Hand-over note: police bomb squad

The squad sends an officer up to suspect objects when its old machine can't get there. It wants a six-wheeled bomb disposal robot, driven from a distance, that can look at an object, pick it up and carry it off. We expect to build 25 a year.

**Getting there**
- Passes a doorway 800 mm wide and turns on the spot.
- Travels upright in a truck space 1.45 m high. Mass no more than 160 kg.
- 2.5 km/h on the flat, ramps of 25 degrees, and kerbs and single steps of 150 mm.
- Two hours' work at an average of 300 W. The truck has a 24 V charger.
- Outdoors in rain and mud.

**Handling**
- Payload 10 kg, held 600 mm ahead of the front tyres.
- Picks up from the floor 300 mm ahead of the front tyres.
- Draws an object out of a car's footwell in a straight line over 250 mm, without driving.
- Holds pipes up to 65 mm across so that they can't slip out.

**Control**
- Works by radio, or in radio silence on a cable of at least 120 m.
- The operator sees the way ahead, the object in the grip and a distant view, by day and night.
- If the link is lost, everything stops and holds, load included.
- Carries the squad's own tools in two places, with two separate firing circuits.

**Service**
- A drive motor can be changed without taking off the arm.

We are a sheet-metal and machining shop. At this number we make no moulds or press dies, and two fitters build each robot by hand.

## Design

## What the brief loads

The payload weighs 98 N. Held 0.72 m ahead of the tyres, it is 0.90 m ahead of the front axle and tips the robot with 88 N·m. I allow 133 kg for the robot, so 143 kg loaded. A 25 degree ramp then asks 143 × 9.81 × sin 25° × 0.181 m / 2 = 54 N·m a side.

## Main choices

| Question | Chosen | Rejected, and why |
|---|---|---|
| Drive | One gearmotor a side, chained to all its axles | A motor per wheel: on a kerb one wheel may need the whole side's torque, so each would have to be as large |
| Step edges between the tyres | Driven cleated wheels | Tyres alone: 362 mm tyres on a 380 mm pitch stand about 70 mm apart at the height of the hull floor, so a step's edge can strike it |
| Aiming the arm | Skid steering | A turntable: another bearing under some 375 N·m, for a movement the wheels already give |
| Shoulder position | At the tail | At the nose: the 33 kg of arm, boom and head would hang ahead of the front axle |
| Lifting | Screw jacks | Gearmotors on the pivots: the shoulder's would need 375 N·m and a brake to match |
| Straight pull | Sliding boom | Fixed boom: shoulder and elbow would have to move together to draw a straight line |

The jacks limit the lower arm to between 39.5 and 107.5 degrees above level. It never folds flat, and this sets the travelling height.

## Hull and running gear

The hull is 280 mm wide, between tyres on a 574 mm track. Two 12.8 V, 40 Ah lithium iron phosphate batteries fill the nose; the gearmotors fill the rear.

Each gearmotor gives 36 N·m. A 2:1 chain makes 72 N·m at the rear axle, and four short chains pass it forward. At the 135 N·m peak, a 14-tooth sprocket of 28.5 mm pitch radius pulls 4.7 kN. ANSI 40 chain breaks at about 14 kN. Makers allow about 3.6 kN in lasting use, so its life at the peaks has still to be worked out.

Each 25 mm axle runs in a 6005 bearing at the wall, which locates it, and a 6004 in an inner rail, where it floats. With the loaded robot on its front tyres alone, each carries 701 N at 136 mm overhang. That is 86 N·m at the circlip groove, or 64 MPa in C45, before the chain's pull, the torque and the groove's notch effect, which a fatigue sum must add.

The cleated wheels are 304 mm across and stand 29 mm off a flat floor, so they don't drag.

## Arm, boom and grip

The lower arm is 690 mm between pivots: two 25 × 40 × 2 steel tubes, joined by a yoke that takes all three jacks. I estimate 1.3 kN square to the arm at the elbow. Over 368 mm to the yoke, shared by two tubes, it gives 240 N·m on 2.5 cm³, or 96 MPa.

The boom is a 45 mm round tube with a 25 mm square tube sliding 300 mm in it. Fully out, the payload bends the slide with 98 × 0.55 = 54 N·m at the guide, about 45 MPa. The square section stops it turning.

The jaws have a vee and a hooked tip, so a pipe is enclosed as well as squeezed. A tubular actuator turns with the claw and pulls a rod; a slip ring feeds it, so roll is endless.

| Axis | Needs | Has |
|---|---|---|
| Wheels, each side | 54 N·m on the ramp; about 66 to turn on the spot (estimate) | 72 N·m lasting, 135 peak |
| Shoulder, low | about 375 N·m | 2 × 2.2 kN × 285 mm = 1,250 N·m |
| Shoulder, high | about 130 N·m | 2 × 2.2 kN × 126 mm = 550 N·m, rated 500 |
| Elbow, at its shortest lever | 112 N·m payload, about 71 own weight | 4.4 kN × 61 mm = 268 N·m, rated 240 |
| Extension | about 280 N with friction (estimate) | 600 N |
| Roll | 98 N held 80 mm off centre: 7.8 N·m, without friction | 8 N·m: too close to call; friction must be added and the motor sized to suit |
| Grip | 98 N / (2 × 0.4) = 123 N at the pads | about 230 N when shut (estimate) |
| Pan | about 3 N·m (estimate) | 4.5 N·m |
| Tilt | 4 kg at 0.12 m: 4.7 N·m | 8 N·m |

All of them hold without current, by brakes, load brakes or self-locking screws and gears. The wheel brakes' torque has yet to be specified; the ramp asks 0.84 N·m at each motor.

## Materials for 25 a year

| Pieces | Material | Process and what it asks |
|---|---|---|
| Hull, deck, covers, boxes | aluminium 5052, mostly 2 to 5 mm | laser, brake, TIG; the 5 mm walls bend at 7 mm inside radius |
| Inner rails | aluminium 6061, 12 mm | milled; slots set motor and chain tension |
| Axle housings | aluminium 6061 | turned |
| Axles | steel C45 | turned, keyed, ground |
| Cleated wheels | HDPE | milled from sheet |
| Lower arm, boom | steel S355 | sawn tube and laser-cut plate, welded |
| Guard rails | steel S355 tube, 18 × 1.5 | bent in lengths that couple together |
| Palm, jaws | aluminium 7075 | milled |
| Claw spindle, pull rod | steel 42CrMo4 | turned, ground |
| Jack boots, cable ring, lamp housing | PA12 | printed, as no mould is made |
| Slide guide, reel drum | acetal | turned |

Tyres, rims, chains, sprockets, bearings, seals, jacks, gearmotors, slip rings, cameras, lamps and radio are bought.

## Cables across moving joints

A motor trunk and a signal trunk run outside the arm, with loops at the joints, to a distributor under the boom. None of its ten sockets takes another's plug. A slip ring under the head carries its wires through the pan. The tether, 150 m long and 2.5 mm thick, winds on a reel on the arm and leaves through a ring at the tail, clear of the wheels.

Four cameras serve the brief's three views: one for driving, one looking at the claw, and zoom and sighting cameras in the head. Both transmitters are off at rest, so a start on the tether is silent. The control board also switches the contactor's coil, which lets a lost link stop the motors.

## Building it, and getting a motor out

The axles go into the empty tub first and the link chains are closed. Each inner rail comes with its motor and tensioners already fitted and slides onto the axle ends. Batteries, power tray, deck and deck box follow, then wheels, arm, boom and camera head.

A floor hatch of 296 × 146 mm gives access to the motor chains. Keys reach the motor screws through plugged ports in the walls. The right motor then draws back 43 mm and comes out through the floor. The left one follows the same way, once the two key switches in the tail plate are out of its path.

## Check against the brief

Six changes named below are still missing from the model that follows, and all of them hold up its release: a stronger grip actuator, a tilt sensor, a cable of its own for each firing pair, plugs on the motors' leads, a braking resistor, and stops or switches that guard head and boom without the controller.

- Doorway: met, 719 of 800 mm over the tyres.
- Turning on the spot: to be tested; the estimate of 66 N·m leaves little of the lasting 72.
- Travelling height: met, 1.29 of 1.45 m with the boom nearly level.
- Mass: met on paper, 133 of 160 kg.
- Speed: met, 3.2 km/h for 2.5.
- Ramp: torque met, 54 of 72 N·m; grip and balance to be tested.
- Kerbs and steps: to be tested. I estimate 115 N·m a side, near the 135 peak.
- Two hours: met on paper with new batteries, to be tested; not shown with old, cold ones. 600 Wh is 59% of the nominal 2 × 12.8 V × 40 Ah = 1,024. With 80% left by age, and 80% of that in the cold (estimates), 655 Wh remain. That is 9% over on two guesses: the maker's figures must bear it out, or the batteries grow. Lead batteries of that size hold 840 and give only about 70% at this rate, 588 Wh, less when cold or old. The batteries' protection has to pass 120 A for 10 s, as the drive's peak of 2 × 45 A, the axes and the key circuit together ask 114. They are 11 kg lighter than lead ones, and ramp and step have to be tested with the nose so lightened. Below 0 °C they take no charge, so the truck can't charge them in frost. Then, and when full, they also refuse what the motors feed back on the way down a ramp; a braking resistor has to be sized to take it, and whether the robot still holds its speed there has to be tested. The tail has a socket for the truck's charger, which has to end at 28.8 V and have no equalising stage; the squad has still to say whether it does.
- 10 kg at 600 mm: reach met at 720. Stability to be tested; the payload's moment is about a quarter of the robot's own (estimate). The grip is missed: it has 230 / 123 = 1.9 times its need on dry pads; the trade asks two, and rain takes more. A stronger actuator must be sized by a pull test on wet pads, and the links and the room in the wrist tube checked for it.
- Floor pick-up: met, about 400 mm ahead for 300.
- Straight pull: met, 300 mm for 250.
- Pipes: to be tested; about 76 mm by estimate.
- Radio: fitted; range to be tested.
- Cable: length met, 150 m for 120; picture quality to be tested.
- Views and tools: met by day, with four cameras and two tool mounts. Lamps are fitted; how far they show at night is to be tested.
- Two separate firing circuits: missed. There are two channels, but their pairs share a trunk with each other and with live cores.
- Stopping on a lost link: provided for; to be tested with the controller's software.
- Rain and mud: seals and gaskets fitted; to be tested.
- Motor change: to be tested. The arm stays on, but two key switches must come out for the left motor, and the motors' leads have no plugs. They need some within reach of the hatch.

Weak spots that stay open:
- The robot rears on flights of stairs and is not rated for them. A tilt sensor must stop the drive before it tips, yet let it back down; the angle, still to be worked out, has to pass the 25 degree ramp and the 150 mm step.
- Turning on the spot uses nearly all the lasting torque, and rough ground needs the peak. How long the motors stand that must be worked out; the speed leaves room for a lower gear.
- Only the controller keeps the head off the boom's parts, and the lowered boom off the guard rail. Stops or switches that work without it have to be designed.
- The elbow jack may draw 5 A through 0.5 mm² trunk cores, good for about 4.6 A continuously (estimate); a full stroke is short, at 21 s, but the heat of repeated ones must be worked out, or the pair made thicker.
- The cable loops at the shoulder bend tightly and are wear parts. The firing pairs share one with live 12 V cores, so a chafed loop could fire a tool at whoever loads it. Each pair must get a screened cable of its own; their sockets on the control board, their glands, their room in the clips and their inlets on the distributor have still to be laid out.

design.py (build123d, millimetres) builds the pieces and their assembly, and ends with product, the parts list, where each made piece names the folder of its shop programs. Its other words: bodies: what moves as one, the first standing still; joins: how the copies of a body hold; joints: a tree, each at 0 in the pose drawn; stops: copies that meet at the end of a range; loops: pins that close a linkage; couples: gears, screws, belts and cables; rolls: how it runs on the floor; springs: their two ends; cables: drawn only; order: each copy with the way it comes from, and how far; show: about six seconds of the product at work; along: threaded on before the wire is fixed; yearly: how many are made in a year; spec: the ratings, loads, sizes and flows of such a product; drives: what moves each axis; tools: tool points with their payload; harnesses: wires and cables with their ends, holds and runs, cut to length; tolerances: datums, sizes and fits that matter, by piece. Part 1 of 5:

FILE: design.py
"""Six-wheeled bomb disposal robot: skid-steered hull, arm on screw jacks, sliding boom with a claw, and a pan-tilt camera head.

Pieces are drawn in the frame of their link: X forward along it, Y to the left, Z up. Round pieces are drawn along Z.
"""
from functools import cache
from math import acos, atan2, cos, degrees, dist, hypot, pi, radians, sin, tan

from build123d import *


# ---------------------------------------------------------------- standard sizes
PITCH = {3: 0.5, 4: 0.7, 5: 0.8, 6: 1.0, 8: 1.25}
CLEAR = {3: 3.4, 4: 4.5, 5: 5.5, 6: 6.6, 8: 9.0}
HEADS = {"ISO4762": {3: (5.5, 3), 4: (7, 4), 5: (8.5, 5), 6: (10, 6), 8: (13, 8)},
         "ISO7380": {3: (5.7, 1.65), 4: (7.6, 2.2), 5: (9.5, 2.75), 6: (10.5, 3.3), 8: (14, 4.4)},
         "ISO4017": {6: (10, 4), 8: (13, 5.3)}}
THIN_NUTS = {8: (13, 4), 10: (16, 5), 12: (18, 6), 20: (30, 10)}
BEARINGS = {"6005": (25, 32, 47, 12), "6004": (20, 27, 42, 12), "6000": (10, 15.1, 26, 8),  # bore, inner ring, outside, width
            "6902": (15, 19.2, 28, 7), "6903": (17, 21.2, 30, 7), "6801": (12, 14.9, 21, 5)}
SEAT_PRESS, PIN_PRESS = 0.01, 0.02  # M7 seats for outer rings; dowel holes are reamed under size
CLINCH = {4: (5.4, 7.9, 2), 5: (6.4, 8.7, 2)}  # self-clinching nuts: hole, body, height
TAPPING_PILOT = 3.3  # for ST4.2
KEY_W, KEY_H, KEY_SEAT, KEY_TOP = 8, 7, 8.5, 15.8  # DIN 6885 on a 25 shaft; seat and top from the axis
CHAIN_PITCH, ROLLER_D, TOOTH_W = 12.7, 7.92, 7.2  # ANSI 40
SHAFT_CLIP, BORE_CLIP = (23.9, 1.3, 1.2), (49.5, 1.85, 1.75)  # DIN 471 for 25 and DIN 472 for 47: groove, its width, ring's thickness
WASHER_T, HUB_WASHER_T = 1.6, 3  # M6, M20

# ---------------------------------------------------------------- hull
HALF, WALL, FLOOR, RIM = 140, 5, 88, 355.5
INNER = HALF - WALL
NOSE, TAIL, NOSE_T = 484, -505, 3
GASKET, DECK_T, COVER_T = 1.5, 5, 3
FIT = 0.3  # play on each side of a folded or welded cover
UNDER_DECK = RIM + GASKET
DECK = UNDER_DECK + DECK_T
SEAM, BROW, BROW_R, SLOPE = 37, 150, 300, 15
COVER_SCREWS = [(52, 326), (96, 326), (361, 292)]
PAD_Y, PAD_Z, PAD_PITCH, PAD_T = 72, 164, (20, 38), 8
BAR_X, BAR_W, BAR_H, BAR_PITCH = (-80, -465), 50, 20, 28  # cross bars under the deck
TRAY_X, TRAY_Z, TRAY_NOTCH = (-150, 148), 246, (60, -68)  # its tongue runs on beside the rear battery
HATCH_X, HATCH_HALF, HATCH_LAP = (-338, -42), 73, 16  # opening in the floor, through which the gearmotors come out
BATTERY, BATTERY_X, STRAP_X = (195, 130, 170), (162, 369), (162, 345)  # size U1
BATTERY_Z, CUSHION, BATTERY_SPACER_H, FUSE_STUD = FLOOR + WALL + 2, 4, 18, (0, 30, 20)
VENT_D, VENT_BORE, DRAIN_D, PORT_D, CHAIN_PORT_D = 32, 27, 12, 10, 32
SEAM_BAR, SEAM_SCREW_Y, TOP_SCREW, BREATHER_Y = (18, 48), 122, (344, 124), -68
SWITCH_Z, LOW_SWITCH_Z, STOP_Y, KEY_Y = 300, 258, -108, -58
BOX_X, BOX_L, BOX_W, BOX_H = -305, 236, 220, 52
LID_SKIRT, LID_LIP = 19, 10  # the short lip is at the rear, under the arm
BOARD_AT, BOARD_L, BOARD_W, BOARD_LIFT = (-335, 32), 160, 140, 12
DROP_AT, DROP_D = (-215, 72), 32  # cable hole from the deck box into the hull, packed with sealing putty round the loom
GLAND_Z = DECK + 19
OUTLETS_X = {"radio": -398, "motor trunk": -372, "signal trunk": -339, "reel": -311, "camera": -291, "lamp": -271}
JACK_OUTLET_Y, THIN_CABLE, MIDDLE_CABLE, THICK_CABLE = 14, 4.6, 6.5, 9
RADIO_Y, RADIO_Z, RADIO = -184, 395, (72, 42, 165)
AERIAL_Y, AERIAL_FOOT, AERIAL_L, AERIAL_LEAN = -193, 8, 350, (20, 18)  # it leans outward and forward
GUARD_D, GUARD_WALL, GUARD_Y, GUARD_Z, GUARD_JOINT, COUPLER_BORE = 18, 1.5, 330, 385, 20, 18.5
GUARD_FOOT_Y, GUARD_BOLTS_Z, HOOP_Z, HOOP_BOLTS_Y = 112, (208, 236), 455, 120

# ---------------------------------------------------------------- running gear; places along an axle are from the middle plane
AXLE_PITCH, AXLE_Z, TRACK = 380, 181, 574  # each span is 0.5 under fifteen pitches, which gives its chain the slack
WHEEL_X, CLEAT_X = (AXLE_PITCH, 0, -AXLE_PITCH), (AXLE_PITCH / 2, -AXLE_PITCH / 2)
AXLE_X = sorted(WHEEL_X + CLEAT_X, reverse=True)
TYRE_W, BEAD_R, FLANGE_R, RIM_HALF, KNOBS, VALVE_R = 145, 76, 94, 55, 30, 55
CLEAT_R, CLEAT_ROOT, CLEATS, CLEAT_FROM, CLEAT_TO, CLEAT_PCD, CLEAT_BOLTS, CLEAT_SLEEVE = 152, 134, 16, 160, 205, 64, 6, 12
RAIL_Y, RAIL_T, RAIL_TOP, RAIL_SHIM, SPIGOT_D = 73, 12, 218, 1, 9  # inner bearing rails
RAIL_FEET, RAIL_SPACERS = WHEEL_X, [(293, 265), (-293, 265)]
INNER_SEAT, OUTER_SEAT, END_FLOAT, HOUSING_END, HOUSING_PCD, HOUSING_GASKET = 75, 145, 1, 167, 66, 0.4
TENSIONER_X, TENSIONER_Z, TENSIONER_D, TAKE_UP, CHAIN_DIP = [x - AXLE_PITCH / 4 for x in AXLE_X[:-1]], 223, 36, 22, 10.2
SPROCKET_Y, SPROCKET_W, RAIL_LAND, SPROCKET_LAND, BEARING_LAND, SEAL_LAND = 90, 22, 19.99, 24.98, 25.01, 29.95
WHEEL_HUB, CLEAT_HUB, HUB_FLANGE = (250, 314), (169, CLEAT_TO), 11
CLEAT_WEB = CLEAT_TO - CLEAT_HUB[0] - HUB_FLANGE
MOTOR_REACH, MOTOR_BEARING, MOTOR_BOLTS = 105.7, {1: 135, -1: -15}, 64  # from the rear axle, left and right
MOTOR_D, MOTOR_Y, MOTOR_END, GEARBOX_BACK, MOTOR_HOLE = 96, 18, 220, -26, 50  # a motor draws back 43, and its sprocket passes the rail

# ---------------------------------------------------------------- lower arm and jacks
SHOULDER, ARM_L, ARM_ANGLE, SHOULDER_RANGE = (-460, 420), 690, 41.5, (-2, 66)
ARM_Y, ARM_W, ARM_H, TUBE_WALL = 110, 25, 40, 2
ARM_IN, ARM_OUT = ARM_Y - ARM_W / 2, ARM_Y + ARM_W / 2
PIVOT_D, PIVOT_PLAY, BOSS_D, BOSS_L, BUSH_D, FORK_Y, LUG_T = 20, 0.04, 32, 30, 24, 127.5, 10
YOKE, YOKE_SIDE, YOKE_REACH = (322, 111), 30, (32, 30)  # the beam, and how far its pins lie behind it and above or below
JACK_HEAD, ELBOW_PIN = ((YOKE[0] - YOKE_REACH[0], YOKE[1] + way * YOKE_REACH[1]) for way in (1, -1))
SHOULDER_ENDS, ELBOW_ENDS = (32, 30, 30), (22, 10, 16)  # lengths of a jack's neck, rod guide and nut
JACK_FOOT, JACK_Y, JACK_PIN, EYE_W, CLEVIS, PLATE = (-80, 392), 78, 12.7, 20, 10.5, 5
HORN_T, WEB_T, WEB_END, ARM_TIE = 4, 2, 150, ARM_L - 62
REEL, REEL_R, REEL_W, POST_L, GUARD_POSTS, REEL_LEAD = (392, 190), 90, 60, 68, [(35, -95), (77, -67)], -11
DRUM_D, DRUM_HUB, DRUM_END, TETHER_D, WINDER, WINDER_T, WINDER_ANGLE = 68, 45, POST_L + 8, 2.5, 85, 5, 110
TETHER_WOUND, FAIRLEAD_REACH, FAIRLEAD_EYE, FAIRLEAD_R, FAIRLEAD_FOOT = 164, 70, 16, 6 * TETHER_D, 5
CLIP_T, CLIP_BORES = 1.6, {"Loom clip": 19, "Trunk clip": 17.4, "Lead clip": 4.7}
LAMP_S, LINE_REEL, LINE_BOLTS = 185, (509, 32), (485, 533)

# ---------------------------------------------------------------- boom, slide and claw; lengths run from the elbow
BOOM_ANGLE, ELBOW_RANGE, SLIDE_RANGE = -4, (-70, 20), (-40, 260)
BOOM_Y, BOOM_Z, BOOM_D, BOOM_FROM, BOOM_TO = -100, 95, 45, -50, 650
SADDLE_X, SADDLE_T, SADDLE_TOP = (-40, 260), 3, BOOM_Z - BOOM_D / 2
RIBS_X, RIB, LEVER = (150, 242), 25, (203, -42)
MATE_Y, MATE, MATE_WALL, MATE_TO, MOUNTS_X = 108, 30, 1.5, 790, (580, 718)
MATE_Z, MOUNT_W = SADDLE_TOP + MATE / 2, 45
HOLDER_X, SLEEVE_COLLAR, SLEEVE_FLAT, CLAW_CAMERA_X, SPARE_PLUG = (490, 630), 12, 22, 410, (230, -70, -122)
DISTRIBUTOR, DISTRIBUTOR_AT, DISTRIBUTOR_WALL, SOCKET_DEPTH = (60, 100, 60), (196, -72), 5, 8
DISTRIBUTOR_Z = SADDLE_TOP - SADDLE_T - DISTRIBUTOR[2]
SLIDE, SLIDE_PLAY, SLIDE_FROM, SLIDE_TO, GUIDE = 25, 0.5, 140, 890, (BOOM_TO - 30, BOOM_TO + 6)
THRUST_FROM, THRUST_TO, THRUST_PCD, BOOM_DRAIN_D = -64, BOOM_FROM + 28, 42, 6
WIPER_D, WIPER_T, WIPER_AT, WIPER_GRIP = 39, 2, GUIDE[1] - 4, 0.2
GEARBOX_FROM, SENSOR_AT = THRUST_FROM - 62, (16, THRUST_FROM - 100)
WIRE_AT = (37, SENSOR_AT[0] - 35)  # the measuring wire runs low beside the boom tube, under all that the head sweeps
WRIST_RISE, WRIST_D, WRIST_FROM, WRIST_TO = 45, 40, 350, 728
ROLL_FACE, SLIP_RING, GRIP_CASE, NOSE_FROM = 474, 502, (538, 688), 690
ROLL_PIN = ROLL_FACE + 17
BLOCK, BLOCKS_X, STEADY, ANCHOR_AT = (696, WRIST_TO), (704, 720), (820, 832), WRIST_FROM - 5
SPINDLE, SPRING, COLLAR_L = (676, 855), (744, 788), 10
ROLL_LAND, ROLL_FLOAT = 15.01, 0.2  # the front bearing is pressed on the spindle, and the rear one floats
SPRING_D, SPRING_WIRE, COLLAR_PIN = 29, 2.5, SPRING[1] + COLLAR_L / 2
PALM_FROM, PALM_FORK, JAW_X, JAW_Y, JAW_L, JAW_W, JAW_SWING = 834, 858, 895, 16, 72, 16, 70
PAD_RUBBER, PAD_W, JAW_ROOT, JAW_VEE, JAW_HOOK = 3, 15, (8, -8), (45, 3), 65  # the vee and the hooked tip close round pipes up to 76
CRANK, LINK_L, ROD_FROM, PALM_GAP, PALM_BORE, DOG_D, LEAD_FLAT = 17, 20, SPINDLE[0] + 4, JAW_W + 0.4, 15.02, 3.5, 14.5
CRANK_PIN = (-CRANK * sin(radians(JAW_SWING / 2)), -CRANK * cos(radians(JAW_SWING / 2)))
GRIP_STROKE = -2 * CRANK_PIN[0]
ROD_PIN = JAW_X + CRANK_PIN[0] - (LINK_L ** 2 - (JAW_Y + CRANK_PIN[1]) ** 2) ** 0.5

# ---------------------------------------------------------------- camera head; heights run from the saddle, then from the tilt axis
PAN_X, PAN_ANGLE, TILT_ANGLE, TILT, PAN_PCD = 85, -12, 7, (12, 80), 101.6
PAN_BOX, PAN_WALL, PAN_MID, PAN_Z, PAN_FLOOR = (100, 80), 5, 7, (12, 102), 16
POST_FLANGE, POST_SEAT, POST_TOP, POST_D, POST_FLAT, POST_BORE = 9, PAN_Z[0] + PAN_FLOOR - 0.2, 54, 14, 6, 9
CAPSULE_L, CAPSULE_FLANGE, ROTOR_SOCKET, CARRIER_D, CARRIER_BORE, CARRIER_SEAT, CARRIER_TOP = 42, 2.5, 10, 8.2, 5.8, 1.5, POST_TOP + 4  # the pan's slip ring
TILT_D, TILT_END, TILT_SEAT, TILT_PIN, TILT_PIN_D, TILT_HUB_D, TILT_SPIGOT = 12, 60, PAN_BOX[1] / 2 - 4, 53, 4, 22, 16
TILT_LAND, TILT_OUTPUT, TILT_KEY, TILT_KEY_SEAT, BRACKET_Y, BRACKET_T = TILT_D - 0.01, (-34.5, -16.5), (16, 4, 4), 3.5, 43, 3
HEAD_X, HEAD_Z, HEAD_W, HOOD_TO, HOOD_H, SHEET = (-212, 110), (53, 169), 150, 173, 98, 2
HOOD_FROM, HEAD_TRAY_W, HEAD_TRAY_H, LENS_SEAL_D = HEAD_X[0] - 12, HEAD_W - 2 * (SHEET + FIT), HEAD_Z[1] - HEAD_Z[0] - 2 * SHEET, 46
ZOOM_Y, SIGHT_Y, LENS_Z, RISER_X, RISER_H = -22, 44, 125, 55, 30
TOP_LAMP, TOP_BOX, SENDER_WELL, VENT = (112, -37), (128, 40), 4, (14, 82)
PAN_OUTLET, HEAD_INLET, LAMP_INLET, BOX_INLET = (-26, 62), (-110, -26), (90, -59), (101, 55)  # for the wires

FORWARD, BACK, LEFT, RIGHT, UP, DOWN = (1, 0, 0), (-1, 0, 0), (0, 1, 0), (0, -1, 0), (0, 0, 1), (0, 0, -1)
SIDES = (1, -1)
FROM_FACE = (Align.CENTER, Align.CENTER, Align.MIN)
INTO_FACE = (Align.CENTER, Align.CENTER, Align.MAX)


# ================================================================ places
def on(x, y, z, out=UP, across=None):
    """A place whose Z points out of a face."""
    return Location(Plane((x, y, z), across or (LEFT if out[0] else FORWARD), out))


def side_plane(y):
    """The side view at y: sketch x is X, sketch y is Z, and it extrudes to the right."""
    return Plane.XZ.offset(-y)


def polar(r, angle, centre=(0, 0)):
    return centre[0] + r * cos(radians(angle)), centre[1] + r * sin(radians(angle))


def circle_of(d, count, z, out=UP, start=0):
    return [on(*polar(d / 2, start + 360 * k / count), z, out) for k in range(count)]


def grid(dx, dy, z, out=UP, centre=(0, 0)):
    return [on(centre[0] + x, centre[1] + y, z, out) for x in sorted({-dx / 2, dx / 2}) for y in sorted({-dy / 2, dy / 2})]


def radial(d, z, *angles):
    return [on(*polar(d / 2, a), z, (*polar(1, a), 0), UP) for a in angles]


def lifted(places, by):
    return [place * Pos(0, 0, by) for place in places]


def behind(places, grip):
    """Where the nuts of these screws sit."""
    return [place * on(0, 0, -grip, DOWN) for place in places]


def within(frames, places):
    return [frame * place for frame in (frames if isinstance(frames, list) else [frames]) for place in places]


def arm_frame(turn=0):
    return Pos(SHOULDER[0], 0, SHOULDER[1]) * Rot(0, -ARM_ANGLE - turn, 0)


def boom_on_arm(turn=0):
    return Pos(ARM_L, 0, 0) * Rot(0, ARM_ANGLE - BOOM_ANGLE - turn, 0)


def in_side_view(frame, point):
    at = (frame * Pos(point[0], 0, point[1])).position
    return at.X, at.Z


def aimed(start, end, y=0):
    """A frame at start whose X points to end, both in the side view."""
    return Pos(start[0], y, start[1]) * Rot(0, -degrees(atan2(end[1] - start[1], end[0] - start[0])), 0)


def shoulder_jack_length(turn=0):
    return dist(JACK_FOOT, in_side_view(arm_frame(turn), JACK_HEAD))


def elbow_jack_length(turn=0):
    return dist(ELBOW_PIN, in_side_view(boom_on_arm(turn), LEVER))


def motor_centre(side):
    return polar(MOTOR_REACH, MOTOR_BEARING[side], (-AXLE_PITCH, AXLE_Z))


def axle(x, side, z=AXLE_Z):
    return on(x, 0, z, (0, side, 0), DOWN)


def jack_inlet(side, y):
    return on(36, side * y, 24, (0, side, 0))


def clip_eye(bore):
    return Pos(0, bore / 2 + 6.5, bore / 2 + 2)


def on_walls(points, y=HALF):
    return [on(x, side * y, z, (0, side, 0)) for side in SIDES for x, z in points]


def brow_line(lift, start, end):
    """The top line of the hull, raised by lift: start, three points of the brow's arc, and end."""
    centre, r = (BROW, RIM - BROW_R), BROW_R + lift
    arc = [polar(r, 90 - a, centre) for a in (0, SLOPE / 2, SLOPE)]
    return [(start, RIM + lift), *arc, (end, arc[2][1] - (end - arc[2][0]) * tan(radians(SLOPE)))]


AXLES = [axle(x, side) for side in SIDES for x in AXLE_X]
NOSE_TOP = brow_line(0, TAIL, NOSE)[-1][1]
GUARD_PATH = [(GUARD_JOINT + 1, GUARD_Y, GUARD_Z), (455, GUARD_Y, GUARD_Z), (NOSE + NOSE_T + GUARD_D / 2, GUARD_FOOT_Y, 303),
              (NOSE + NOSE_T + GUARD_D / 2, GUARD_FOOT_Y, 192)]
HOOP_HALF = [(GUARD_JOINT - 1, GUARD_Y, GUARD_Z), (-225, GUARD_Y, GUARD_Z), (TAIL - WALL - GUARD_D / 2, GUARD_Y, HOOP_Z)]
HOOP_PATH = HOOP_HALF + [(x, -y, z) for x, y, z in reversed(HOOP_HALF)]
GUARD_RADII, HOOP_RADII = (110, 45), (110,) * 4
REEL_ON_ARM = Pos(REEL[0], -ARM_OUT - HORN_T, REEL[1]) * Rot(0, ARM_ANGLE, 0) * on(0, 0, 0, RIGHT)
SHELF_ON_ARM = Pos(WEB_END, 0, ARM_H / 2 - WEB_T) * Rot(0, ARM_ANGLE, 0) * Pos(52, 0, 2 * WEB_T)
BOOM_AXIS = on(0, BOOM_Y, BOOM_Z, FORWARD)
WRIST_AXIS = on(0, BOOM_Y, BOOM_Z + WRIST_RISE, FORWARD)
PAN_MOTOR = Pos(0, 0, PAN_Z[0] + PAN_FLOOR)
TILT_MOTOR = on(TILT[0], PAN_BOX[1] / 2 - PAN_WALL, TILT[1], RIGHT, BACK)

# Screw patterns: each place lies under a head, and serves the holes of both pieces.
HOUSING_SCREWS = circle_of(HOUSING_PCD, 3, HALF + 6)
BAR_SCREWS = on_walls([(x, -BAR_H / 2 - 2) for x in (-BAR_PITCH / 2, BAR_PITCH / 2)])
DECK_SCREWS = grid(BAR_PITCH, 222, DECK_T)
BARS = [Pos(x, 0, UNDER_DECK) for x in BAR_X]
PAD_BOLTS = grid(*PAD_PITCH, NOSE_T)
PADS = [on(NOSE, side * PAD_Y, PAD_Z, FORWARD) for side in SIDES]
FOOT_SCREWS = {side: [on(x, side * (RAIL_Y + RAIL_T / 2), FLOOR, DOWN) for x in RAIL_FEET] for side in SIDES}
STRAP_SCREWS = {side: [on(x, side * (RAIL_Y + RAIL_T / 2), RAIL_TOP + SHEET) for x in STRAP_X] for side in SIDES}
MOTOR_SCREWS = grid(MOTOR_BOLTS, MOTOR_BOLTS, RAIL_Y + RAIL_T)
MOTOR_AXES = {side: axle(motor_centre(side)[0], side, motor_centre(side)[1]) for side in SIDES}
MOTOR_PORTS = within(list(MOTOR_AXES.values()), grid(MOTOR_BOLTS, MOTOR_BOLTS, HALF))  # a key reaches the motors' screws through them
TENSIONERS = [axle(x, side, TENSIONER_Z) for side in SIDES for x in TENSIONER_X]
CHAIN_PORTS = on_walls([(x, TENSIONER_Z - TAKE_UP / 2) for x in TENSIONER_X])  # behind the wheels; a key sets the tensioners through them
HATCH = Pos(sum(HATCH_X) / 2, 0, FLOOR)
HATCH_PITCH = (HATCH_X[1] - HATCH_X[0] + HATCH_LAP) / 4, HATCH_HALF + HATCH_LAP / 2
HATCH_SCREWS = [on(a * HATCH_PITCH[0], b * HATCH_PITCH[1], -GASKET - COVER_T, DOWN) for a in range(-2, 3) for b in ((-1, -1 / 3, 1 / 3, 1) if abs(a) == 2 else SIDES)]
TRAY_SCREWS = [*on_walls([(x, TRAY_Z + 24) for x in (-98, -36)]), on(120, -HALF, TRAY_Z + 24, RIGHT)]
SPACER_ENDS = [*on_walls(RAIL_SPACERS), *behind(on_walls(RAIL_SPACERS), HALF - RAIL_Y)]
CLEAT_SCREWS = circle_of(CLEAT_PCD, CLEAT_BOLTS, CLEAT_TO, start=30)
# Air comes in low at the nose and leaves high at the tail, by 5.1 cm2 each, and carries off what a failed battery may give off
VENTS = [on(445, HALF, 212, LEFT, DOWN), on(TAIL - WALL, 105, 315, BACK, DOWN)]
DRAINS = [on(-470, 40, FLOOR, DOWN), on(40, -40, FLOOR, DOWN)]
SEAM_SCREWS = grid(0, 2 * SEAM_SCREW_Y, DECK, centre=(SEAM_BAR[0] + 8, 0))
COVER_TOP_SCREWS = [Pos(TOP_SCREW[0], side * TOP_SCREW[1], brow_line(GASKET + COVER_T, SEAM, TOP_SCREW[0])[-1][1]) * Rot(0, SLOPE, 0) for side in SIDES]
BREATHER = on(BOX_X + BOX_L / 2, BREATHER_Y, GLAND_Z, FORWARD)
GUARD_BOLTS = {side: [on(NOSE + NOSE_T + GUARD_D, side * GUARD_FOOT_Y, z, FORWARD) for z in GUARD_BOLTS_Z] for side in SIDES}
HOOP_BOLTS = [on(TAIL - WALL - GUARD_D, side * HOOP_BOLTS_Y, HOOP_Z, BACK) for side in SIDES]
RADIO_SCREWS = [on(TAIL - WALL, RADIO_Y, RADIO_Z + z, BACK) for z in (12, 36)]
SWITCHES = [on(TAIL - WALL, y, z, BACK) for y, z in ((STOP_Y, SWITCH_Z), (KEY_Y, SWITCH_Z), (KEY_Y, LOW_SWITCH_Z))]
CHARGE_SOCKET = on(TAIL - WALL, STOP_Y, LOW_SWITCH_Z, BACK)
CONTROLLER, CONTACTOR, FUSES = (Pos(x, y, TRAY_Z + 3) for x, y in ((-70, 68), (-50, -22), (86, -98)))  # the fuses lie open when the nose cover is off
MINUS_BUS = on(45, 74, TRAY_Z + 3, UP, LEFT)
TRAY_UNIT_SCREWS = [*within(CONTROLLER, grid(104, 0, 3)), *within(CONTACTOR, grid(70, 0, 3)), *within(FUSES, grid(104, 0, 3)), *within(MINUS_BUS, grid(90, 0, 3))]
BOX_SCREWS = [on(x, y, DECK + SHEET) for x, y in ((-410, -70), (-200, -90), (-200, 98))]
LID_SCREWS = on_walls([(BOX_X + x, DECK + BOX_H - 10) for x in (-60, 90)], BOX_W / 2 + FIT + SHEET)
BOARD_HOLES = [*grid(BOARD_L - 10, BOARD_W - 10, 0), on(0, 0, 0)]
OUTLETS = {**{name: on(x, -BOX_W / 2, GLAND_Z, RIGHT) for name, x in OUTLETS_X.items()},
           **{name: on(BOX_X + BOX_L / 2, side * JACK_OUTLET_Y, GLAND_Z, FORWARD) for name, side in zip(("left jack", "right jack"), SIDES)}}
GLANDS = [OUTLETS[name] for name in ("radio", "reel", "camera", "lamp", "left jack", "right jack")]
BIG_GLANDS = [OUTLETS["motor trunk"], OUTLETS["signal trunk"]]
AERIAL = Pos(TAIL + RADIO[0] / 2, AERIAL_Y, RADIO_Z + RADIO[2] + AERIAL_FOOT)
BATTERY_PAN_SCREWS = grid(0, 80, BATTERY_Z, centre=(sum(BATTERY_X) / 2, 0))
TERMINALS = [at for x in BATTERY_X for at in grid(0, 80, BATTERY_Z + BATTERY[2] + 5, centre=(x - 80, 0))]
PLUS_POSTS = TERMINALS[::2]
LUGS = [at * Pos(*FUSE_STUD) if k % 2 == 0 else at for k, at in enumerate(TERMINALS)]  # each plus post carries a fuse
MICROPHONE = Pos(-408, -76, DECK + BOX_H + SHEET)
CLIPS = {"Loom clip": [on(110, 6 - ARM_Y, -ARM_H / 2, DOWN)], "Trunk clip": [on(255, 6 - ARM_Y, -ARM_H / 2, DOWN), on(ARM_TIE, -60, RIB / 2, UP, BACK)],
         "Lead clip": [on(134, ARM_Y, -ARM_H / 2, DOWN, RIGHT), on(REEL[0] - 14, -ARM_OUT, 100, LEFT, UP)]}
ARM_BOLTS = [on(LAMP_S, ARM_OUT - TUBE_WALL, 0, RIGHT), *(on(s, ARM_IN + TUBE_WALL, 0, LEFT) for s in LINE_BOLTS)]  # their heads lie inside the tube
TUBE_CLIPS, HORN_CLIP = [at for places in CLIPS.values() for at in places][:-1], CLIPS["Lead clip"][1:]
POSTS = [Pos(x, y, 0) for x, y in [(0, 0), *GUARD_POSTS]]
WINDER_SCREWS, WINDER_KNOB = circle_of(35, 3, DRUM_END + WINDER_T, start=WINDER_ANGLE + 60), on(*polar(WINDER, WINDER_ANGLE), DRUM_END + WINDER_T)
FAIRLEAD = on(HOOP_HALF[-1][0], -ARM_OUT - HORN_T - 4 - REEL_W / 2, HOOP_Z + GUARD_D / 2)  # in the middle plane of the drum
FAIRLEAD_BOLTS = grid(0, 32, FAIRLEAD_FOOT)
DRUM_SCREWS = [*circle_of(56, 3, 4, DOWN), *circle_of(56, 3, 4 + REEL_W)]
TETHER_HOLE, RING_SET_SCREW = radial(DRUM_D, 17, 60)[0], radial(DRUM_D, 16, 300)
VALVE = Rot(0, 0, 40) * Pos(VALVE_R, 0, 21)
DRIVE_CAMERA_SCREWS = grid(0, 36, -WEB_T, DOWN)
THRUST_SCREWS = radial(BOOM_D, BOOM_FROM + 18, 20, 90, 160)
BOOM_DRAIN = radial(BOOM_D, THRUST_TO + BOOM_DRAIN_D / 2, 270)
SLIDE_MOTOR_SCREWS = circle_of(THRUST_PCD, 4, GEARBOX_FROM, DOWN, 45)
SENSOR_SCREWS = [on(31, y, GEARBOX_FROM + 8, FORWARD) for y in (-4, 34)]
GUIDE_SCREWS = radial(BOOM_D, BOOM_TO - 8, 0, 270) + radial(BOOM_D, BOOM_TO - 22, 0, 270)
STOP_BOSS = radial(BOOM_D, SLIDE_FROM + SLIDE_RANGE[1] + 2.5, 270)
SLEEVE_SCREW = radial(BOOM_D, HOLDER_X[1] - 15, 270)
PISTON_SCREWS = radial(SLIDE, SLIDE_FROM + 18, 0, 180)
LEAD_NUT_SCREWS = circle_of(28, 3, SLIDE_FROM - 30, DOWN, 90)
MOUNT_SCREWS = [on(x, MOUNT_W / 2, 0, LEFT) for x in (-18, 18)]
MOUNTS = [Pos(x, MATE_Y, MATE_Z) for x in MOUNTS_X]
CLAW_CAMERA_SCREWS = [on(CLAW_CAMERA_X + x, MATE_Y - MATE / 2 + MATE_WALL, MATE_Z, LEFT) for x in (-30, 30)]
LOCK_PIN = on(MATE_TO - 14, MATE_Y, SADDLE_TOP, DOWN)
DISTRIBUTOR_SCREWS = grid(DISTRIBUTOR[0] - DISTRIBUTOR_WALL, 36, SADDLE_TOP, centre=(DISTRIBUTOR_AT[0], DISTRIBUTOR_AT[1] + 19))
DISTRIBUTOR_LID_SCREWS = grid(36, DISTRIBUTOR[1] - DISTRIBUTOR_WALL, DISTRIBUTOR_Z - SHEET, DOWN, DISTRIBUTOR_AT)
BOOM_OUTLETS = {  # place, plug and mounting thread; no plug fits another's socket
    **{name: (on(DISTRIBUTOR_AT[0] + way * DISTRIBUTOR[0] / 2, y, z, (way, 0, 0)), plug, thread) for name, way, y, z, plug, thread in (
        ("motor", -1, -94, 27, "M17 12", 20), ("signal", -1, -69, 26, "push-pull 24", 16), ("head", -1, -48, 36, "push-pull 20", 16), ("slide", -1, -38, 19, "push-pull 5", 12),
        ("spare", 1, -106, 28, "push-pull 2", 12), ("grip", 1, -86, 28, "push-pull 3", 12), ("roll", 1, -66, 28, "M8 4", 12), ("elbow", 1, -43, 28, "M12 power 5", 16))},
    **{name: (on(x, DISTRIBUTOR_AT[1] + DISTRIBUTOR[1] / 2, 57, LEFT), plug, 12) for name, x, plug in (("tool", 186, "M8 3"), ("camera", 206, "M8 6"))}}
WRIST_SCREWS = [on(x, BOOM_Y, BOOM_Z + SLIDE / 2 - TUBE_WALL, DOWN) for x in BLOCKS_X]
STEADY_SCREWS = grid(0, 11, BOOM_Z + SLIDE / 2 - TUBE_WALL, DOWN, (sum(STEADY) / 2, BOOM_Y))
CAP_SCREWS, ROLL_MOUNT_SCREWS = radial(WRIST_D, WRIST_FROM + 6, 0, 180), radial(WRIST_D, ROLL_FACE + 5, 0, 180)
SLIP_RING_SCREW = radial(WRIST_D, SLIP_RING + 10, 180)
WRIST_INLETS = radial(WRIST_D, WRIST_FROM + 26, 0) + radial(WRIST_D, WRIST_FROM + 44, 0)  # in reach of the open end
ANCHOR_SCREWS, DOG_SCREWS = grid(0, 20, ANCHOR_AT, DOWN), radial(26.4, SPINDLE[1] - 7, 90, 270)
ACTUATOR_DOGS = radial(26.4, SPINDLE[0] + 6, 0, 180)
ROLL_MOTOR_SCREWS = circle_of(26, 4, ROLL_FACE + 10, start=45)
PAN_BOLTS = circle_of(PAN_PCD, 3, -SADDLE_T, DOWN, 60)  # from below, so that the whole head comes off with its post
PAN_FLOOR_SCREWS = [on(PAN_MID + way * PAN_BOX[0] / 2, y, PAN_Z[0] + PAN_FLOOR / 2, (way, 0, 0)) for way in SIDES for y in (-24, 24)]
PAN_GROMMET, HEAD_GROMMET = on(PAN_MID - PAN_BOX[0] / 2, *PAN_OUTLET, BACK), on(*HEAD_INLET, HEAD_Z[0] + SHEET)
PAN_LID_SCREWS = grid(PAN_BOX[0] - PAN_WALL, 0, PAN_Z[1] + SHEET, centre=(PAN_MID, 0))
FLAT_MOTOR_HOLES = [(18, -15), (18, 15), (-13, -15), (-13, 15)]
TILT_BRACKETS = [Rot(0, 0, 0), Rot(0, 0, 180)]
TILT_HUBS, TILT_KEY_AT = on_walls([(0, 0)], 0), on(TILT_KEY_SEAT, 0, sum(TILT_OUTPUT) / 2, FORWARD, UP)
CAPSULE_SCREWS = circle_of(35, 3, -CAPSULE_FLANGE, DOWN)
HEAD_CORNERS = [on(x, side * HEAD_TRAY_W / 2, HEAD_Z[0], UP, across) for x, side, across in ((HEAD_X[0], -1, FORWARD), (HEAD_X[1], -1, LEFT), (HEAD_X[1], 1, BACK), (HEAD_X[0], 1, RIGHT))]
SIGHT_PORT = on(HEAD_X[1], SIGHT_Y, LENS_Z, FORWARD)
BRACKET_SCREWS = grid(30, 0, HEAD_Z[0] + SHEET, centre=(0, 61))
HOOD_SCREWS = on_walls([(x, HEAD_Z[1] - HOOD_H + 16) for x in (-196, -96, 4, 30)], HEAD_W / 2)
SENDER_OUTLET = on(BOX_INLET[0] - TOP_BOX[0], BOX_INLET[1] - TOP_BOX[1], 0, DOWN)
CAMERA_SCREWS = [on(RISER_X + x, y, HEAD_Z[0], DOWN) for y in (ZOOM_Y, SIGHT_Y) for x in (-12, 12)]
TOP_LAMP_SCREWS, TOP_BOX_SCREWS = (grid(48, 0, HEAD_Z[1] - SHEET, DOWN, (x - back, y)) for (x, y), back in ((TOP_LAMP, 12), (TOP_BOX, 0)))


# ================================================================ sockets of the control board
def motor_nets(name):
    return [f"{name}_A", f"{name}_B"]


def axis_nets(name):
    return ["+5V", f"{name}_POS", "SENSE_GND", *motor_nets(name)]


def camera_nets(name, rail="+12V_BOOM"):
    return [rail, "GND", f"{name}_VIDEO", f"{name}_SCREEN"]


def board_net(net):
    """The returns of sensors and sender and the videos' screens meet the supply's return on the board."""
    return "GND" if net and net.endswith(("_GND", "_SCREEN")) else net


TRUNK_MOTORS, TRUNK_VIDEOS = ("ELBOW", "SLIDE", "GRIP", "ROLL", "PAN", "TILT"), ("CLAW", "ZOOM", "SIGHT", "SENT")
SOCKETS = {  # the nets of J1, J2 and so on, from pin 1
    "power": ["+24V", "+24V_KEY", "GND", "GND"],
    "hull": ["COIL", "BRAKE", "BRAKE", "DRIVE_COMMON", "+24V_KEY", "+24V_KEY", "ARMED", "DRIVE"],
    "left jack": [*axis_nets("LEFT"), None],
    "right jack": [*axis_nets("RIGHT"), None],
    "motor trunk": [f"{name}_{pole}" for pole in "AB" for name in TRUNK_MOTORS],
    "signal trunk": ["+12V_SENDER", "+12V_BOOM", *(f"{name}_VIDEO" for name in TRUNK_VIDEOS), "HEAD_LAMP", "+5V", "ELBOW_POS", "PAN_POS", "FIRE1_A", "FIRE2_A",
                     "SENDER_GND", "GND", *(f"{name}_SCREEN" for name in TRUNK_VIDEOS), "ZOOM", "SENSE_GND", "SLIDE_POS", "TILT_POS", "FIRE1_B", "FIRE2_B"],
    "radio": ["+12V_RADIO", "GND", "BUS_A", "BUS_B", "AUDIO", None],
    "reel": [f"{pair}_{leg}" for leg in "AB" for pair in ("SOUND", "PICTURE", "BUS")],
    "camera": camera_nets("DRIVE", "+12V"),
    "lamp": ["+24V_KEY", "WORK_LAMP"],
    "microphone": ["+12V", "GND", "AUDIO"],
}
FRONT_SOCKETS = {"power": DROP_AT[1] + 12, "hull": DROP_AT[1] - 12, "left jack": JACK_OUTLET_Y, "right jack": -JACK_OUTLET_Y}
MOUTHS = {**{name: (BOARD_L / 2, y - BOARD_AT[1], -90) for name, y in FRONT_SOCKETS.items()},  # on the board's edges: x, y, turn
          **{name: (x - BOARD_AT[0], -BOARD_W / 2, 180) for name, x in OUTLETS_X.items()}}


def socket_pegs(name):
    """Molex Mega-Fit 76825 and Micro-Fit 43045 headers stand on one peg, or from eight pins on two."""
    (x, y, turn), count = MOUTHS[name], len(SOCKETS[name])
    return within(Pos(x, y, 0) * Rot(0, 0, turn), grid(1.5 * count - 7.3 if count > 6 else 0, 0, 1.6, centre=(0, -8.6 if name == "power" else -4.6)))


# ================================================================ features, used inside BuildPart and BuildSketch
def block(xs, ys, zs, r=0, along=Axis.Z, mode=Mode.ADD):
    """A block between three pairs of faces; r rounds the edges that run along an axis."""
    with BuildPart(mode=Mode.PRIVATE) as box:
        with Locations((sum(xs) / 2, sum(ys) / 2, sum(zs) / 2)):
            Box(abs(xs[1] - xs[0]), abs(ys[1] - ys[0]), abs(zs[1] - zs[0]))
        if r:
            fillet(box.edges().filter_by(along), r)
    add(box.part, mode=mode)


def boss(d, height, places):
    with Locations(places):
        Cylinder(d / 2, height, align=FROM_FACE)


def drill(d, depth, places):
    with Locations(places):
        Cylinder(d / 2, depth, align=INTO_FACE, mode=Mode.SUBTRACT)


def tap(d, depth, places):
    """A blind thread; its core hole runs three pitches further and ends in the drill's point."""
    core, deep = d - PITCH[d], depth + 3 * PITCH[d]
    drill(d, depth, places)
    drill(core, deep, places)
    with Locations(within(places, [on(0, 0, -deep, DOWN)])):
        Cone(core / 2, 0, 0.3 * core, align=FROM_FACE, mode=Mode.SUBTRACT)


def turned(start, outside, bore=((0, None),), edge=0.5):
    """Revolves steps (diameter, up to z) from start; both ends are chamfered, outside and in the bore."""
    def contour(steps, way):
        points, z = [], start
        for d, to in steps:
            to = outside[-1][1] if to is None else to
            points, z = points + [(d / 2, z), (d / 2, to)], to
        (r0, z0), (r1, z1) = points[0], points[-1]
        first = [(r0 + way * edge, z0), (r0, z0 + edge)] if r0 and edge else points[:1]
        last = [(r1, z1 - edge), (r1 + way * edge, z1)] if r1 and edge else points[-1:]
        return first + points[1:-1] + last
    with BuildSketch(Plane.XZ) as half:
        Polygon(*contour(outside, -1), *reversed(contour(bore, 1)), align=None)
    revolve(half.sketch, Axis.Z)


def through(d):
    return ((d, None),)


def outline(points, r=0, mode=Mode.ADD):
    """A polygon, wound anticlockwise, with rounded corners."""
    area = sum(a[0] * b[1] - b[0] * a[1] for a, b in zip(points, points[1:] + points[:1]))
    with BuildSketch(mode=Mode.PRIVATE) as shape:
        Polygon(*(points if area > 0 else points[::-1]), align=None)
        if r:
            fillet(shape.vertices(), r)
    add(shape.sketch, mode=mode)


def lug_outline(centre, r, first, last):
    """A round nose with tangents to the two ends of its base; first to last runs anticlockwise round the nose."""
    touch = [polar(r, degrees(atan2(p[1] - centre[1], p[0] - centre[0]) + way * acos(r / dist(p, centre))), centre) for p, way in ((first, 1), (last, -1))]
    away = degrees(atan2(2 * centre[1] - first[1] - last[1], 2 * centre[0] - first[0] - last[0]))
    with BuildSketch(mode=Mode.PRIVATE) as shape:
        with BuildLine():
            ThreePointArc(touch[0], polar(r, away, centre), touch[1])
            Polyline(touch[1], last, first, touch[0])
        make_face()
    add(shape.sketch)


def under_brow(lift, start, end, bottom=FLOOR, mode=Mode.ADD):
    """The side view of the hull below its top line."""
    a, b, c, d, e = brow_line(lift, start, end)
    with BuildSketch(mode=Mode.PRIVATE) as shape:
        with BuildLine():
            Polyline(b, a, (start, bottom), (end, bottom), e, d)
            ThreePointArc(d, c, b)
        make_face()
    add(shape.sketch, mode=mode)


def flange(edge, out, up, width, height, t, wing=0, angle=90, r=None):
    """Bends a flange up from the middle of an edge of a sheet's outer face. Past the bend it is wider by wing on each side."""
    r = r or t
    frame = Location(Plane(edge, out, up))
    with BuildSketch(Plane(frame * Location(Plane.YZ))) as section:
        Rectangle(width, t, align=(Align.CENTER, Align.MIN))
    revolve(section.sketch, Axis((0, 0, r + t), RIGHT).located(frame), angle)
    with Locations(frame * Pos(0, 0, r + t) * Rot(0, -angle, 0) * Pos(0, 0, -r - t)):
        Box(height - r - t, width, t, align=(Align.MIN, Align.CENTER, Align.MIN))
        if wing:
            with Locations((t / 2, 0, 0)):
                Box(height - r - 1.5 * t, width + 2 * wing, t, align=(Align.MIN, Align.CENTER, Align.MIN))


def folded_pan(xs, width, z, ends, sides, t=SHEET, up=1):
    """A sheet whose outer face lies at z, with its ends and sides bent up (or down) to these heights."""
    x0, x1, y = xs[0] + 2 * t * bool(ends), xs[1] - 2 * t * bool(ends), width / 2 - 2 * t
    relief, wing = (t / 2, 1.5 * t - 0.3) if ends else (0, 0)
    block((x0, x1), (-y, y), (z, z + up * t))
    for way in SIDES:
        flange(((x0 + x1) / 2, way * y, z), (0, way, 0), (0, 0, up), x1 - x0 - 2 * relief, sides, t, wing)
        if ends:
            flange((x1 if way > 0 else x0, 0, z), (way, 0, 0), (0, 0, up), 2 * (y - relief), ends, t, wing)


def box_tube(plane, w, h, length, wall=TUBE_WALL, r=3):
    with BuildSketch(plane) as section:
        RectangleRounded(w, h, r)
        RectangleRounded(w - 2 * wall, h - 2 * wall, r - wall, mode=Mode.SUBTRACT)
    extrude(section.sketch, length)


def bent_tube(points, radii):
    corners, edges, start = [Vector(p) for p in points], [], Vector(points[0])
    for before, corner, after, r in zip(corners, corners[1:], corners[2:], radii):
        into, onward = (corner - before).normalized(), (after - corner).normalized()
        back = r * tan(radians(into.get_angle(onward) / 2))
        edges += [Edge.make_line(start, corner - into * back), Edge.make_tangent_arc(corner - into * back, into, corner + onward * back)]
        start = corner + onward * back
    with BuildSketch(Plane(corners[0], z_dir=corners[1] - corners[0])) as section:
        Circle(GUARD_D / 2)
        Circle(GUARD_D / 2 - GUARD_WALL, mode=Mode.SUBTRACT)
    sweep(section.sketch, Wire([*edges, Edge.make_line(start, corners[-1])]))


def keyway(zs, width=KEY_W, top=KEY_TOP):
    block((0, top), (-width / 2, width / 2), zs, mode=Mode.SUBTRACT)


# ================================================================ standard parts
@cache
def make_screw(size):
    standard, thread = size.split()[:2]
    d, length = (int(n) for n in thread[1:].split("x"))
    with BuildPart() as screw:
        Cylinder(d / 2, length, align=INTO_FACE)
        chamfer(screw.edges().sort_by(Axis.Z)[0], min(0.12 * d, 0.6))
        across, height = HEADS[standard][d] if standard in HEADS else (d, 0)
        if standard == "ISO4017":
            with BuildSketch():
                RegularPolygon(across / 2, 6, major_radius=False)
            extrude(amount=height)
            return screw.part
        if standard == "ISO4762":
            Cylinder(across / 2, height, align=FROM_FACE)
        if standard == "ISO7380":
            with BuildSketch(Plane.XZ):
                outline([(0, 0), (across / 2, 0), (0.45 * across, 0.4 * height), (0.4 * d, height), (0, height)])
            revolve(axis=Axis.Z)
        with BuildSketch(Plane.XY.offset(height)):
            RegularPolygon(d * (0.4 if standard == "ISO4762" else 0.27), 6, major_radius=False)
        extrude(amount=-0.35 * d, mode=Mode.SUBTRACT)
    return screw.part


def make_nut(d, across=None, height=None):
    across, height = (across, height) if across else THIN_NUTS[d]
    with BuildPart() as nut:
        with BuildSketch():
            RegularPolygon(across / 2, 6, major_radius=False)
            Circle(d / 2, mode=Mode.SUBTRACT)
        extrude(amount=height)
    return nut.part


def make_lock_nut():
    with BuildPart() as nut:  # ISO 7040 M6
        add(make_nut(6, 10, 5.2))
        turned(5.2, [(9, 7)], through(6), edge=0)
    return nut.part


def make_clinch_nut(d):
    hole, body, height = CLINCH[d]
    with BuildPart() as nut:
        turned(-0.9, [(hole, 0), (body, height)], through(d), edge=0)
    return nut.part


def make_tapping_screw():
    with BuildPart() as screw:  # ST4.2 x 9.5
        with BuildSketch(Plane.XZ):
            outline([(0, -9.5), (0.4, -9.5), (2.1, -6.1), (2.1, 0), (4, 0), (4, 2), (2.6, 3.5), (0, 3.5)])
        revolve(axis=Axis.Z)
    return screw.part


def make_foam(xs, ys, zs):
    with BuildPart() as foam:  # drawn squeezed
        block(xs, ys, zs)
    return foam.part


def make_ring(bore, outside, height):
    with BuildPart() as ring:
        turned(0, [(outside, height)], through(bore), edge=0)
    return ring.part


def make_inner_ring(size):
    bore, ring, _, width = BEARINGS[size]
    return make_ring(bore, ring, width)


def make_outer_ring(size, collar=0):
    _, ring, outside, width = BEARINGS[size]
    with BuildPart() as race:
        turned(0, [(outside, width - 1), (collar, width)] if collar else [(outside, width)], through(ring + 0.2), edge=0)
    return race.part


def make_key(length, width=KEY_W, height=KEY_H):
    with BuildPart() as key:
        with BuildSketch():
            SlotOverall(length, width)
        extrude(amount=height)
    return key.part


def make_e_clip():
    with BuildPart() as clip:  # DIN 6799, groove 10
        turned(0, [(20, 1.2)], through(10), edge=0)
        block((0, 10), (-4.2, 4.2), (0, 1.2), mode=Mode.SUBTRACT)
    return clip.part


def make_circlip(bore, outside, thickness):
    with BuildPart() as clip:  # without its eyes
        turned(0, [(outside, thickness)], through(bore), edge=0)
        block((0, outside), (-outside / 10, outside / 10), (0, thickness), mode=Mode.SUBTRACT)
    return clip.part


def make_coach_bolt():
    with BuildPart() as bolt:  # DIN 603 M8x30
        with BuildSketch(Plane.XZ):
            outline([(0, -30), (3.4, -30), (4, -29.4), (4, 0), (10, 0), (9, 2), (4, 4.4), (0, 4.4)])
        revolve(axis=Axis.Z)
        block((-4, 4), (-4, 4), (-5, 0))
    return bolt.part


def make_vent():
    """A cowl whose mouth looks along X."""
    with BuildPart() as vent:
        turned(-WALL - 6, [(VENT_D, 0)])
        block((-21, 21), (-21, 21), (0, 20), 5, Axis.X)
        block((-19, 21), (-19, 19), (2, 18), 3, Axis.X, Mode.SUBTRACT)
        drill(VENT_BORE, WALL + 8, [on(0, 0, 2)])
        for x in (-4.5, 4.5):  # the grille
            block((x - 0.6, x + 0.6), (-14, 14), (-3, 0))
    return vent.part

def make_wall_plug(hole, beak=0):
    """A rubber plug for the tub; with a beak it is a one-way drain."""
    with BuildPart() as plug:
        turned(-WALL - 1.5, [(hole + 1.6, -WALL), (hole, 0), (hole + 5, 2)], [(hole - 5, 0), (0, None)])
        if beak:
            block((-4.5, 4.5), (-1.5, 1.5), (2, beak))
            block((-3.5, 3.5), (-0.3, 0.3), (0, beak), mode=Mode.SUBTRACT)
    return plug.part


def make_breather():
    with BuildPart() as breather:
        turned(-7, [(12, 0), (17, 7)], edge=1)
    return breather.part


def make_gland(thread, cable):
    with BuildPart() as gland:
        turned(-7, [(thread, 0), (thread + 2, 16)], through(cable))
        add(make_nut(cable, thread + 3, 4))
    return gland.part


def make_grommet(hole, bore, grip, lip=0.8):
    with BuildPart() as grommet:
        turned(-grip - 2, [(hole + 2 * lip, -grip), (hole, 0), (hole + 4, 2)], through(bore))
    return grommet.part


def make_lead_bush():
    with BuildPart() as bush:
        turned(-TUBE_WALL, [(9.5, 0), (12, 5)], through(3))
    return bush.part


def make_rail_plug():
    with BuildPart() as plug:
        turned(-9, [(GUARD_D - 2 * GUARD_WALL + 0.5, 0), (GUARD_D, 3)], edge=1)
    return plug.part


def make_tie_mount():
    with BuildPart() as mount:
        block((-9.5, 9.5), (-9.5, 9.5), (0, 1.5), 2)
        block((-5, 5), (-3, 3), (1.5, 4.5))
        block((-2.5, 2.5), (-3, 3), (1.5, 3.2), mode=Mode.SUBTRACT)
    return mount.part


def make_clip(bore):
    """A rubber-lined P-clip, drawn about its screw; the cables run along X."""
    with BuildPart() as clip:
        boss(bore + 3, 12, [clip_eye(bore) * on(-6, 0, 0, FORWARD)])
        block((-6, 6), (-6, clip_eye(bore).position.Y), (0, CLIP_T))
        drill(bore, 12, [clip_eye(bore) * on(6, 0, 0, FORWARD)])
        drill(CLEAR[4], CLIP_T, [on(0, 0, CLIP_T)])
    return clip.part


def make_lamp_insert():
    with BuildPart() as insert:
        turned(-6, [(5, 0)], through(4), edge=0)
    return insert.part


# ================================================================ hull
def make_tub_half(side):
    """A wall and half of the floor; the halves are welded along the keel"""
    bend = 7
    with BuildPart() as tub:
        block((TAIL, NOSE), (0, side * (INNER - bend)), (FLOOR, FLOOR + WALL))
        flange(((TAIL + NOSE) / 2, side * (INNER - bend), FLOOR), (0, side, 0), UP, NOSE - TAIL, DECK - FLOOR, WALL, r=bend)
        with BuildSketch(side_plane(0)):
            under_brow(0, TAIL - 1, NOSE + 1, FLOOR - 1)
        extrude(amount=HALF + 1, both=True, mode=Mode.INTERSECT)
        drill(52.3, WALL, lifted(AXLES, HALF))
        drill(5, 6 + WALL, within(AXLES, HOUSING_SCREWS))
        drill(CLEAR[5], WALL, on_walls(COVER_SCREWS) + TRAY_SCREWS)
        drill(SPIGOT_D + 0.1, WALL, on_walls(RAIL_SPACERS))
        drill(PORT_D, WALL, MOTOR_PORTS)
        drill(CHAIN_PORT_D, WALL, CHAIN_PORTS)
        block(HATCH_X, (-HATCH_HALF, HATCH_HALF), (FLOOR, FLOOR + WALL), 10, mode=Mode.SUBTRACT)
        drill(DRAIN_D, WALL, DRAINS)
        drill(VENT_D, WALL, VENTS[:1])
        drill(CLEAR[6], WALL, within(BARS, BAR_SCREWS) + FOOT_SCREWS[1] + FOOT_SCREWS[-1])
        drill(5, SHEET + WALL, BATTERY_PAN_SCREWS)
        drill(5, COVER_T + GASKET + WALL, within(HATCH, HATCH_SCREWS))
    return tub.part


def make_left_tub_half():
    return make_tub_half(1)


def make_right_tub_half():
    return make_tub_half(-1)


def hatch_plate(zs, lap=HATCH_LAP, mode=Mode.ADD):
    x, y = (HATCH_X[1] - HATCH_X[0]) / 2 + lap, HATCH_HALF + lap
    block((-x, x), (-y, y), zs, 8, mode=mode)


def make_belly_hatch():
    with BuildPart() as hatch:
        hatch_plate((-GASKET - COVER_T, -GASKET))
        drill(CLEAR[5], COVER_T, HATCH_SCREWS)
    return hatch.part


def make_hatch_gasket():
    with BuildPart() as gasket:  # squeezed by a quarter
        hatch_plate((-SHEET, 0))
        hatch_plate((-SHEET, 0), 0, Mode.SUBTRACT)
        drill(CLEAR[5], COVER_T + GASKET, HATCH_SCREWS)
    return gasket.part


def make_nose_plate():
    with BuildPart() as plate:
        block((NOSE, NOSE + NOSE_T), (-HALF, HALF), (FLOOR, NOSE_TOP), 3, Axis.X)
        drill(CLEAR[6], 30, within(PADS, PAD_BOLTS) + GUARD_BOLTS[1] + GUARD_BOLTS[-1])
    return plate.part


def make_tail_plate():
    """Closes the tub; its ears carry the guard hoop and the radio."""
    top, ear, radio = HOOP_Z + 14, HOOP_BOLTS_Y - 20, RADIO_Y - RADIO[1] / 2
    with BuildPart() as plate:
        with BuildSketch(Plane.YZ.offset(TAIL - WALL)):
            outline([(-HALF, FLOOR), (HALF, FLOOR), (HALF, top), (ear, top), (ear, DECK), (-ear, DECK), (-ear, top), (radio, top), (radio, RADIO_Z), (-HALF, DECK)], 3)
        extrude(amount=WALL)
        drill(CLEAR[6], 30, HOOP_BOLTS)
        drill(CLEAR[5], WALL, RADIO_SCREWS)
        drill(VENT_D, WALL, VENTS[1:])
        drill(22.3, WALL, [*SWITCHES, CHARGE_SOCKET])  # IEC 60947-5-1 panel hole
    return plate.part


def make_nose_pad():
    with BuildPart() as pad:  # nut plate for a blade or tow hook
        block((-20, 20), (-29, 29), (-PAD_T, 0), 4)
        drill(6, NOSE_T + PAD_T, PAD_BOLTS)
    return pad.part


def make_nose_cover():
    end = brow_line(GASKET + COVER_T, SEAM, NOSE + NOSE_T - 0.5)[-1]
    with BuildPart() as cover:
        with BuildSketch(side_plane(0)):
            under_brow(GASKET + COVER_T, SEAM + GASKET, NOSE + 10)
            under_brow(GASKET, SEAM, NOSE + 11, FLOOR - 1, Mode.SUBTRACT)
            with Locations(Pos(*end) * Rot(0, 0, -SLOPE)):
                Rectangle(30, 30, align=(Align.MIN, Align.CENTER), mode=Mode.SUBTRACT)
        extrude(amount=HALF, both=True)
        drill(CLINCH[5][0], COVER_T, COVER_TOP_SCREWS)
    return cover.part


def make_cover_cheek():
    with BuildPart() as cheek:
        with BuildSketch(side_plane(0)):
            under_brow(GASKET, SEAM + 3, NOSE - 30)
            under_brow(-40, SEAM, NOSE, FLOOR - 1, Mode.SUBTRACT)
            with Locations(COVER_SCREWS):
                Circle(CLINCH[5][0] / 2, mode=Mode.SUBTRACT)
        extrude(amount=COVER_T / 2, both=True)
    return cheek.part


def make_rim_gasket():
    with BuildPart() as strip:
        with BuildSketch(side_plane(0)):
            under_brow(GASKET, TAIL, NOSE)
            under_brow(0, TAIL - 1, NOSE + 1, FLOOR - 1, Mode.SUBTRACT)
        extrude(amount=WALL / 2, both=True)
    return strip.part


def make_nose_gasket():
    with BuildPart() as strip:
        with BuildSketch(side_plane(0)):
            outline([(NOSE, NOSE_TOP), (NOSE + NOSE_T, NOSE_TOP), *(brow_line(GASKET, TAIL, x)[-1] for x in (NOSE + NOSE_T, NOSE))])
        extrude(amount=HALF, both=True)
    return strip.part


def make_cross_bar():
    with BuildPart() as bar:
        block((-BAR_W / 2, BAR_W / 2), (-INNER, INNER), (-BAR_H, 0))
        tap(6, 14, lifted(BAR_SCREWS, -WALL))
        drill(6, DECK_T + BAR_H, DECK_SCREWS)
    return bar.part


def make_seam_bar():
    """Hangs under the deck's front edge, and backs the gasket of the seam with the nose cover."""
    top = UNDER_DECK - WASHER_T
    with BuildPart() as bar:
        block(SEAM_BAR, (4 - INNER, INNER - 4), (top - 10, top))
        drill(6, 20, SEAM_SCREWS)
    return bar.part


def make_deck():
    with BuildPart() as deck:
        block((TAIL + GASKET, SEAM), (-HALF, HALF), (UNDER_DECK, DECK), 2)
        drill(CLEAR[6], DECK_T, within(BARS, DECK_SCREWS) + SEAM_SCREWS)
        drill(5, SHEET + DECK_T, BOX_SCREWS)
        drill(DROP_D, DECK_T, [on(*DROP_AT, DECK)])
    return deck.part


def make_lug(r, base, rise, hole, t):
    """A plate with a hole at its origin and its base rise below."""
    with BuildPart() as lug:
        with BuildSketch():
            lug_outline((0, 0), r, (base / 2, -rise), (-base / 2, -rise))
            Circle(hole / 2, mode=Mode.SUBTRACT)
        extrude(amount=t / 2, both=True)
    return lug.part


def make_jack_lug():
    return make_lug(14, 34, JACK_FOOT[1] - DECK, JACK_PIN, PLATE)


def make_shoulder_lug():
    return make_lug(25, 72, SHOULDER[1] - DECK, PIVOT_D, LUG_T)


def make_battery_pan():
    ends, half = (BATTERY_X[1] + BATTERY[0] / 2, BATTERY_X[0] - BATTERY[0] / 2), BATTERY[1] / 2
    with BuildPart() as pan:
        block(ends, (-half, half), (FLOOR + WALL, BATTERY_Z))
        for way, x in zip(SIDES, ends):
            flange((x, 0, FLOOR + WALL), (way, 0, 0), UP, 2 * half, 20, SHEET)
            for middle in BATTERY_X:
                flange((middle, way * half, FLOOR + WALL), (0, way, 0), UP, 100, 35, SHEET)
        drill(CLEAR[5], SHEET, BATTERY_PAN_SCREWS)
    return pan.part


def make_battery_spacer():
    with BuildPart() as spacer:
        block((BATTERY_X[0] + BATTERY[0] / 2, BATTERY_X[1] - BATTERY[0] / 2), (-55, 55), (BATTERY_Z, BATTERY_Z + BATTERY_SPACER_H))
        drill(CLEAR[5], BATTERY_SPACER_H, lifted(BATTERY_PAN_SCREWS, BATTERY_SPACER_H))
    return spacer.part


def make_terminal_fuse():
    _, y, top = FUSE_STUD
    with BuildPart() as fuse:
        block((-9, 9), (-9, y), (0, 2), 3)
        block((-11, 11), (y - 11, y + 11), (0, top), 2)
        drill(CLEAR[6], 2, [on(0, 0, 2)])
        drill(6, 12, [Pos(*FUSE_STUD)])
    return fuse.part


def make_terminal_cap():
    with BuildPart() as cap:
        turned(0.5, [(17, 7)], [(11, 4), (0, None)])
    return cap.part
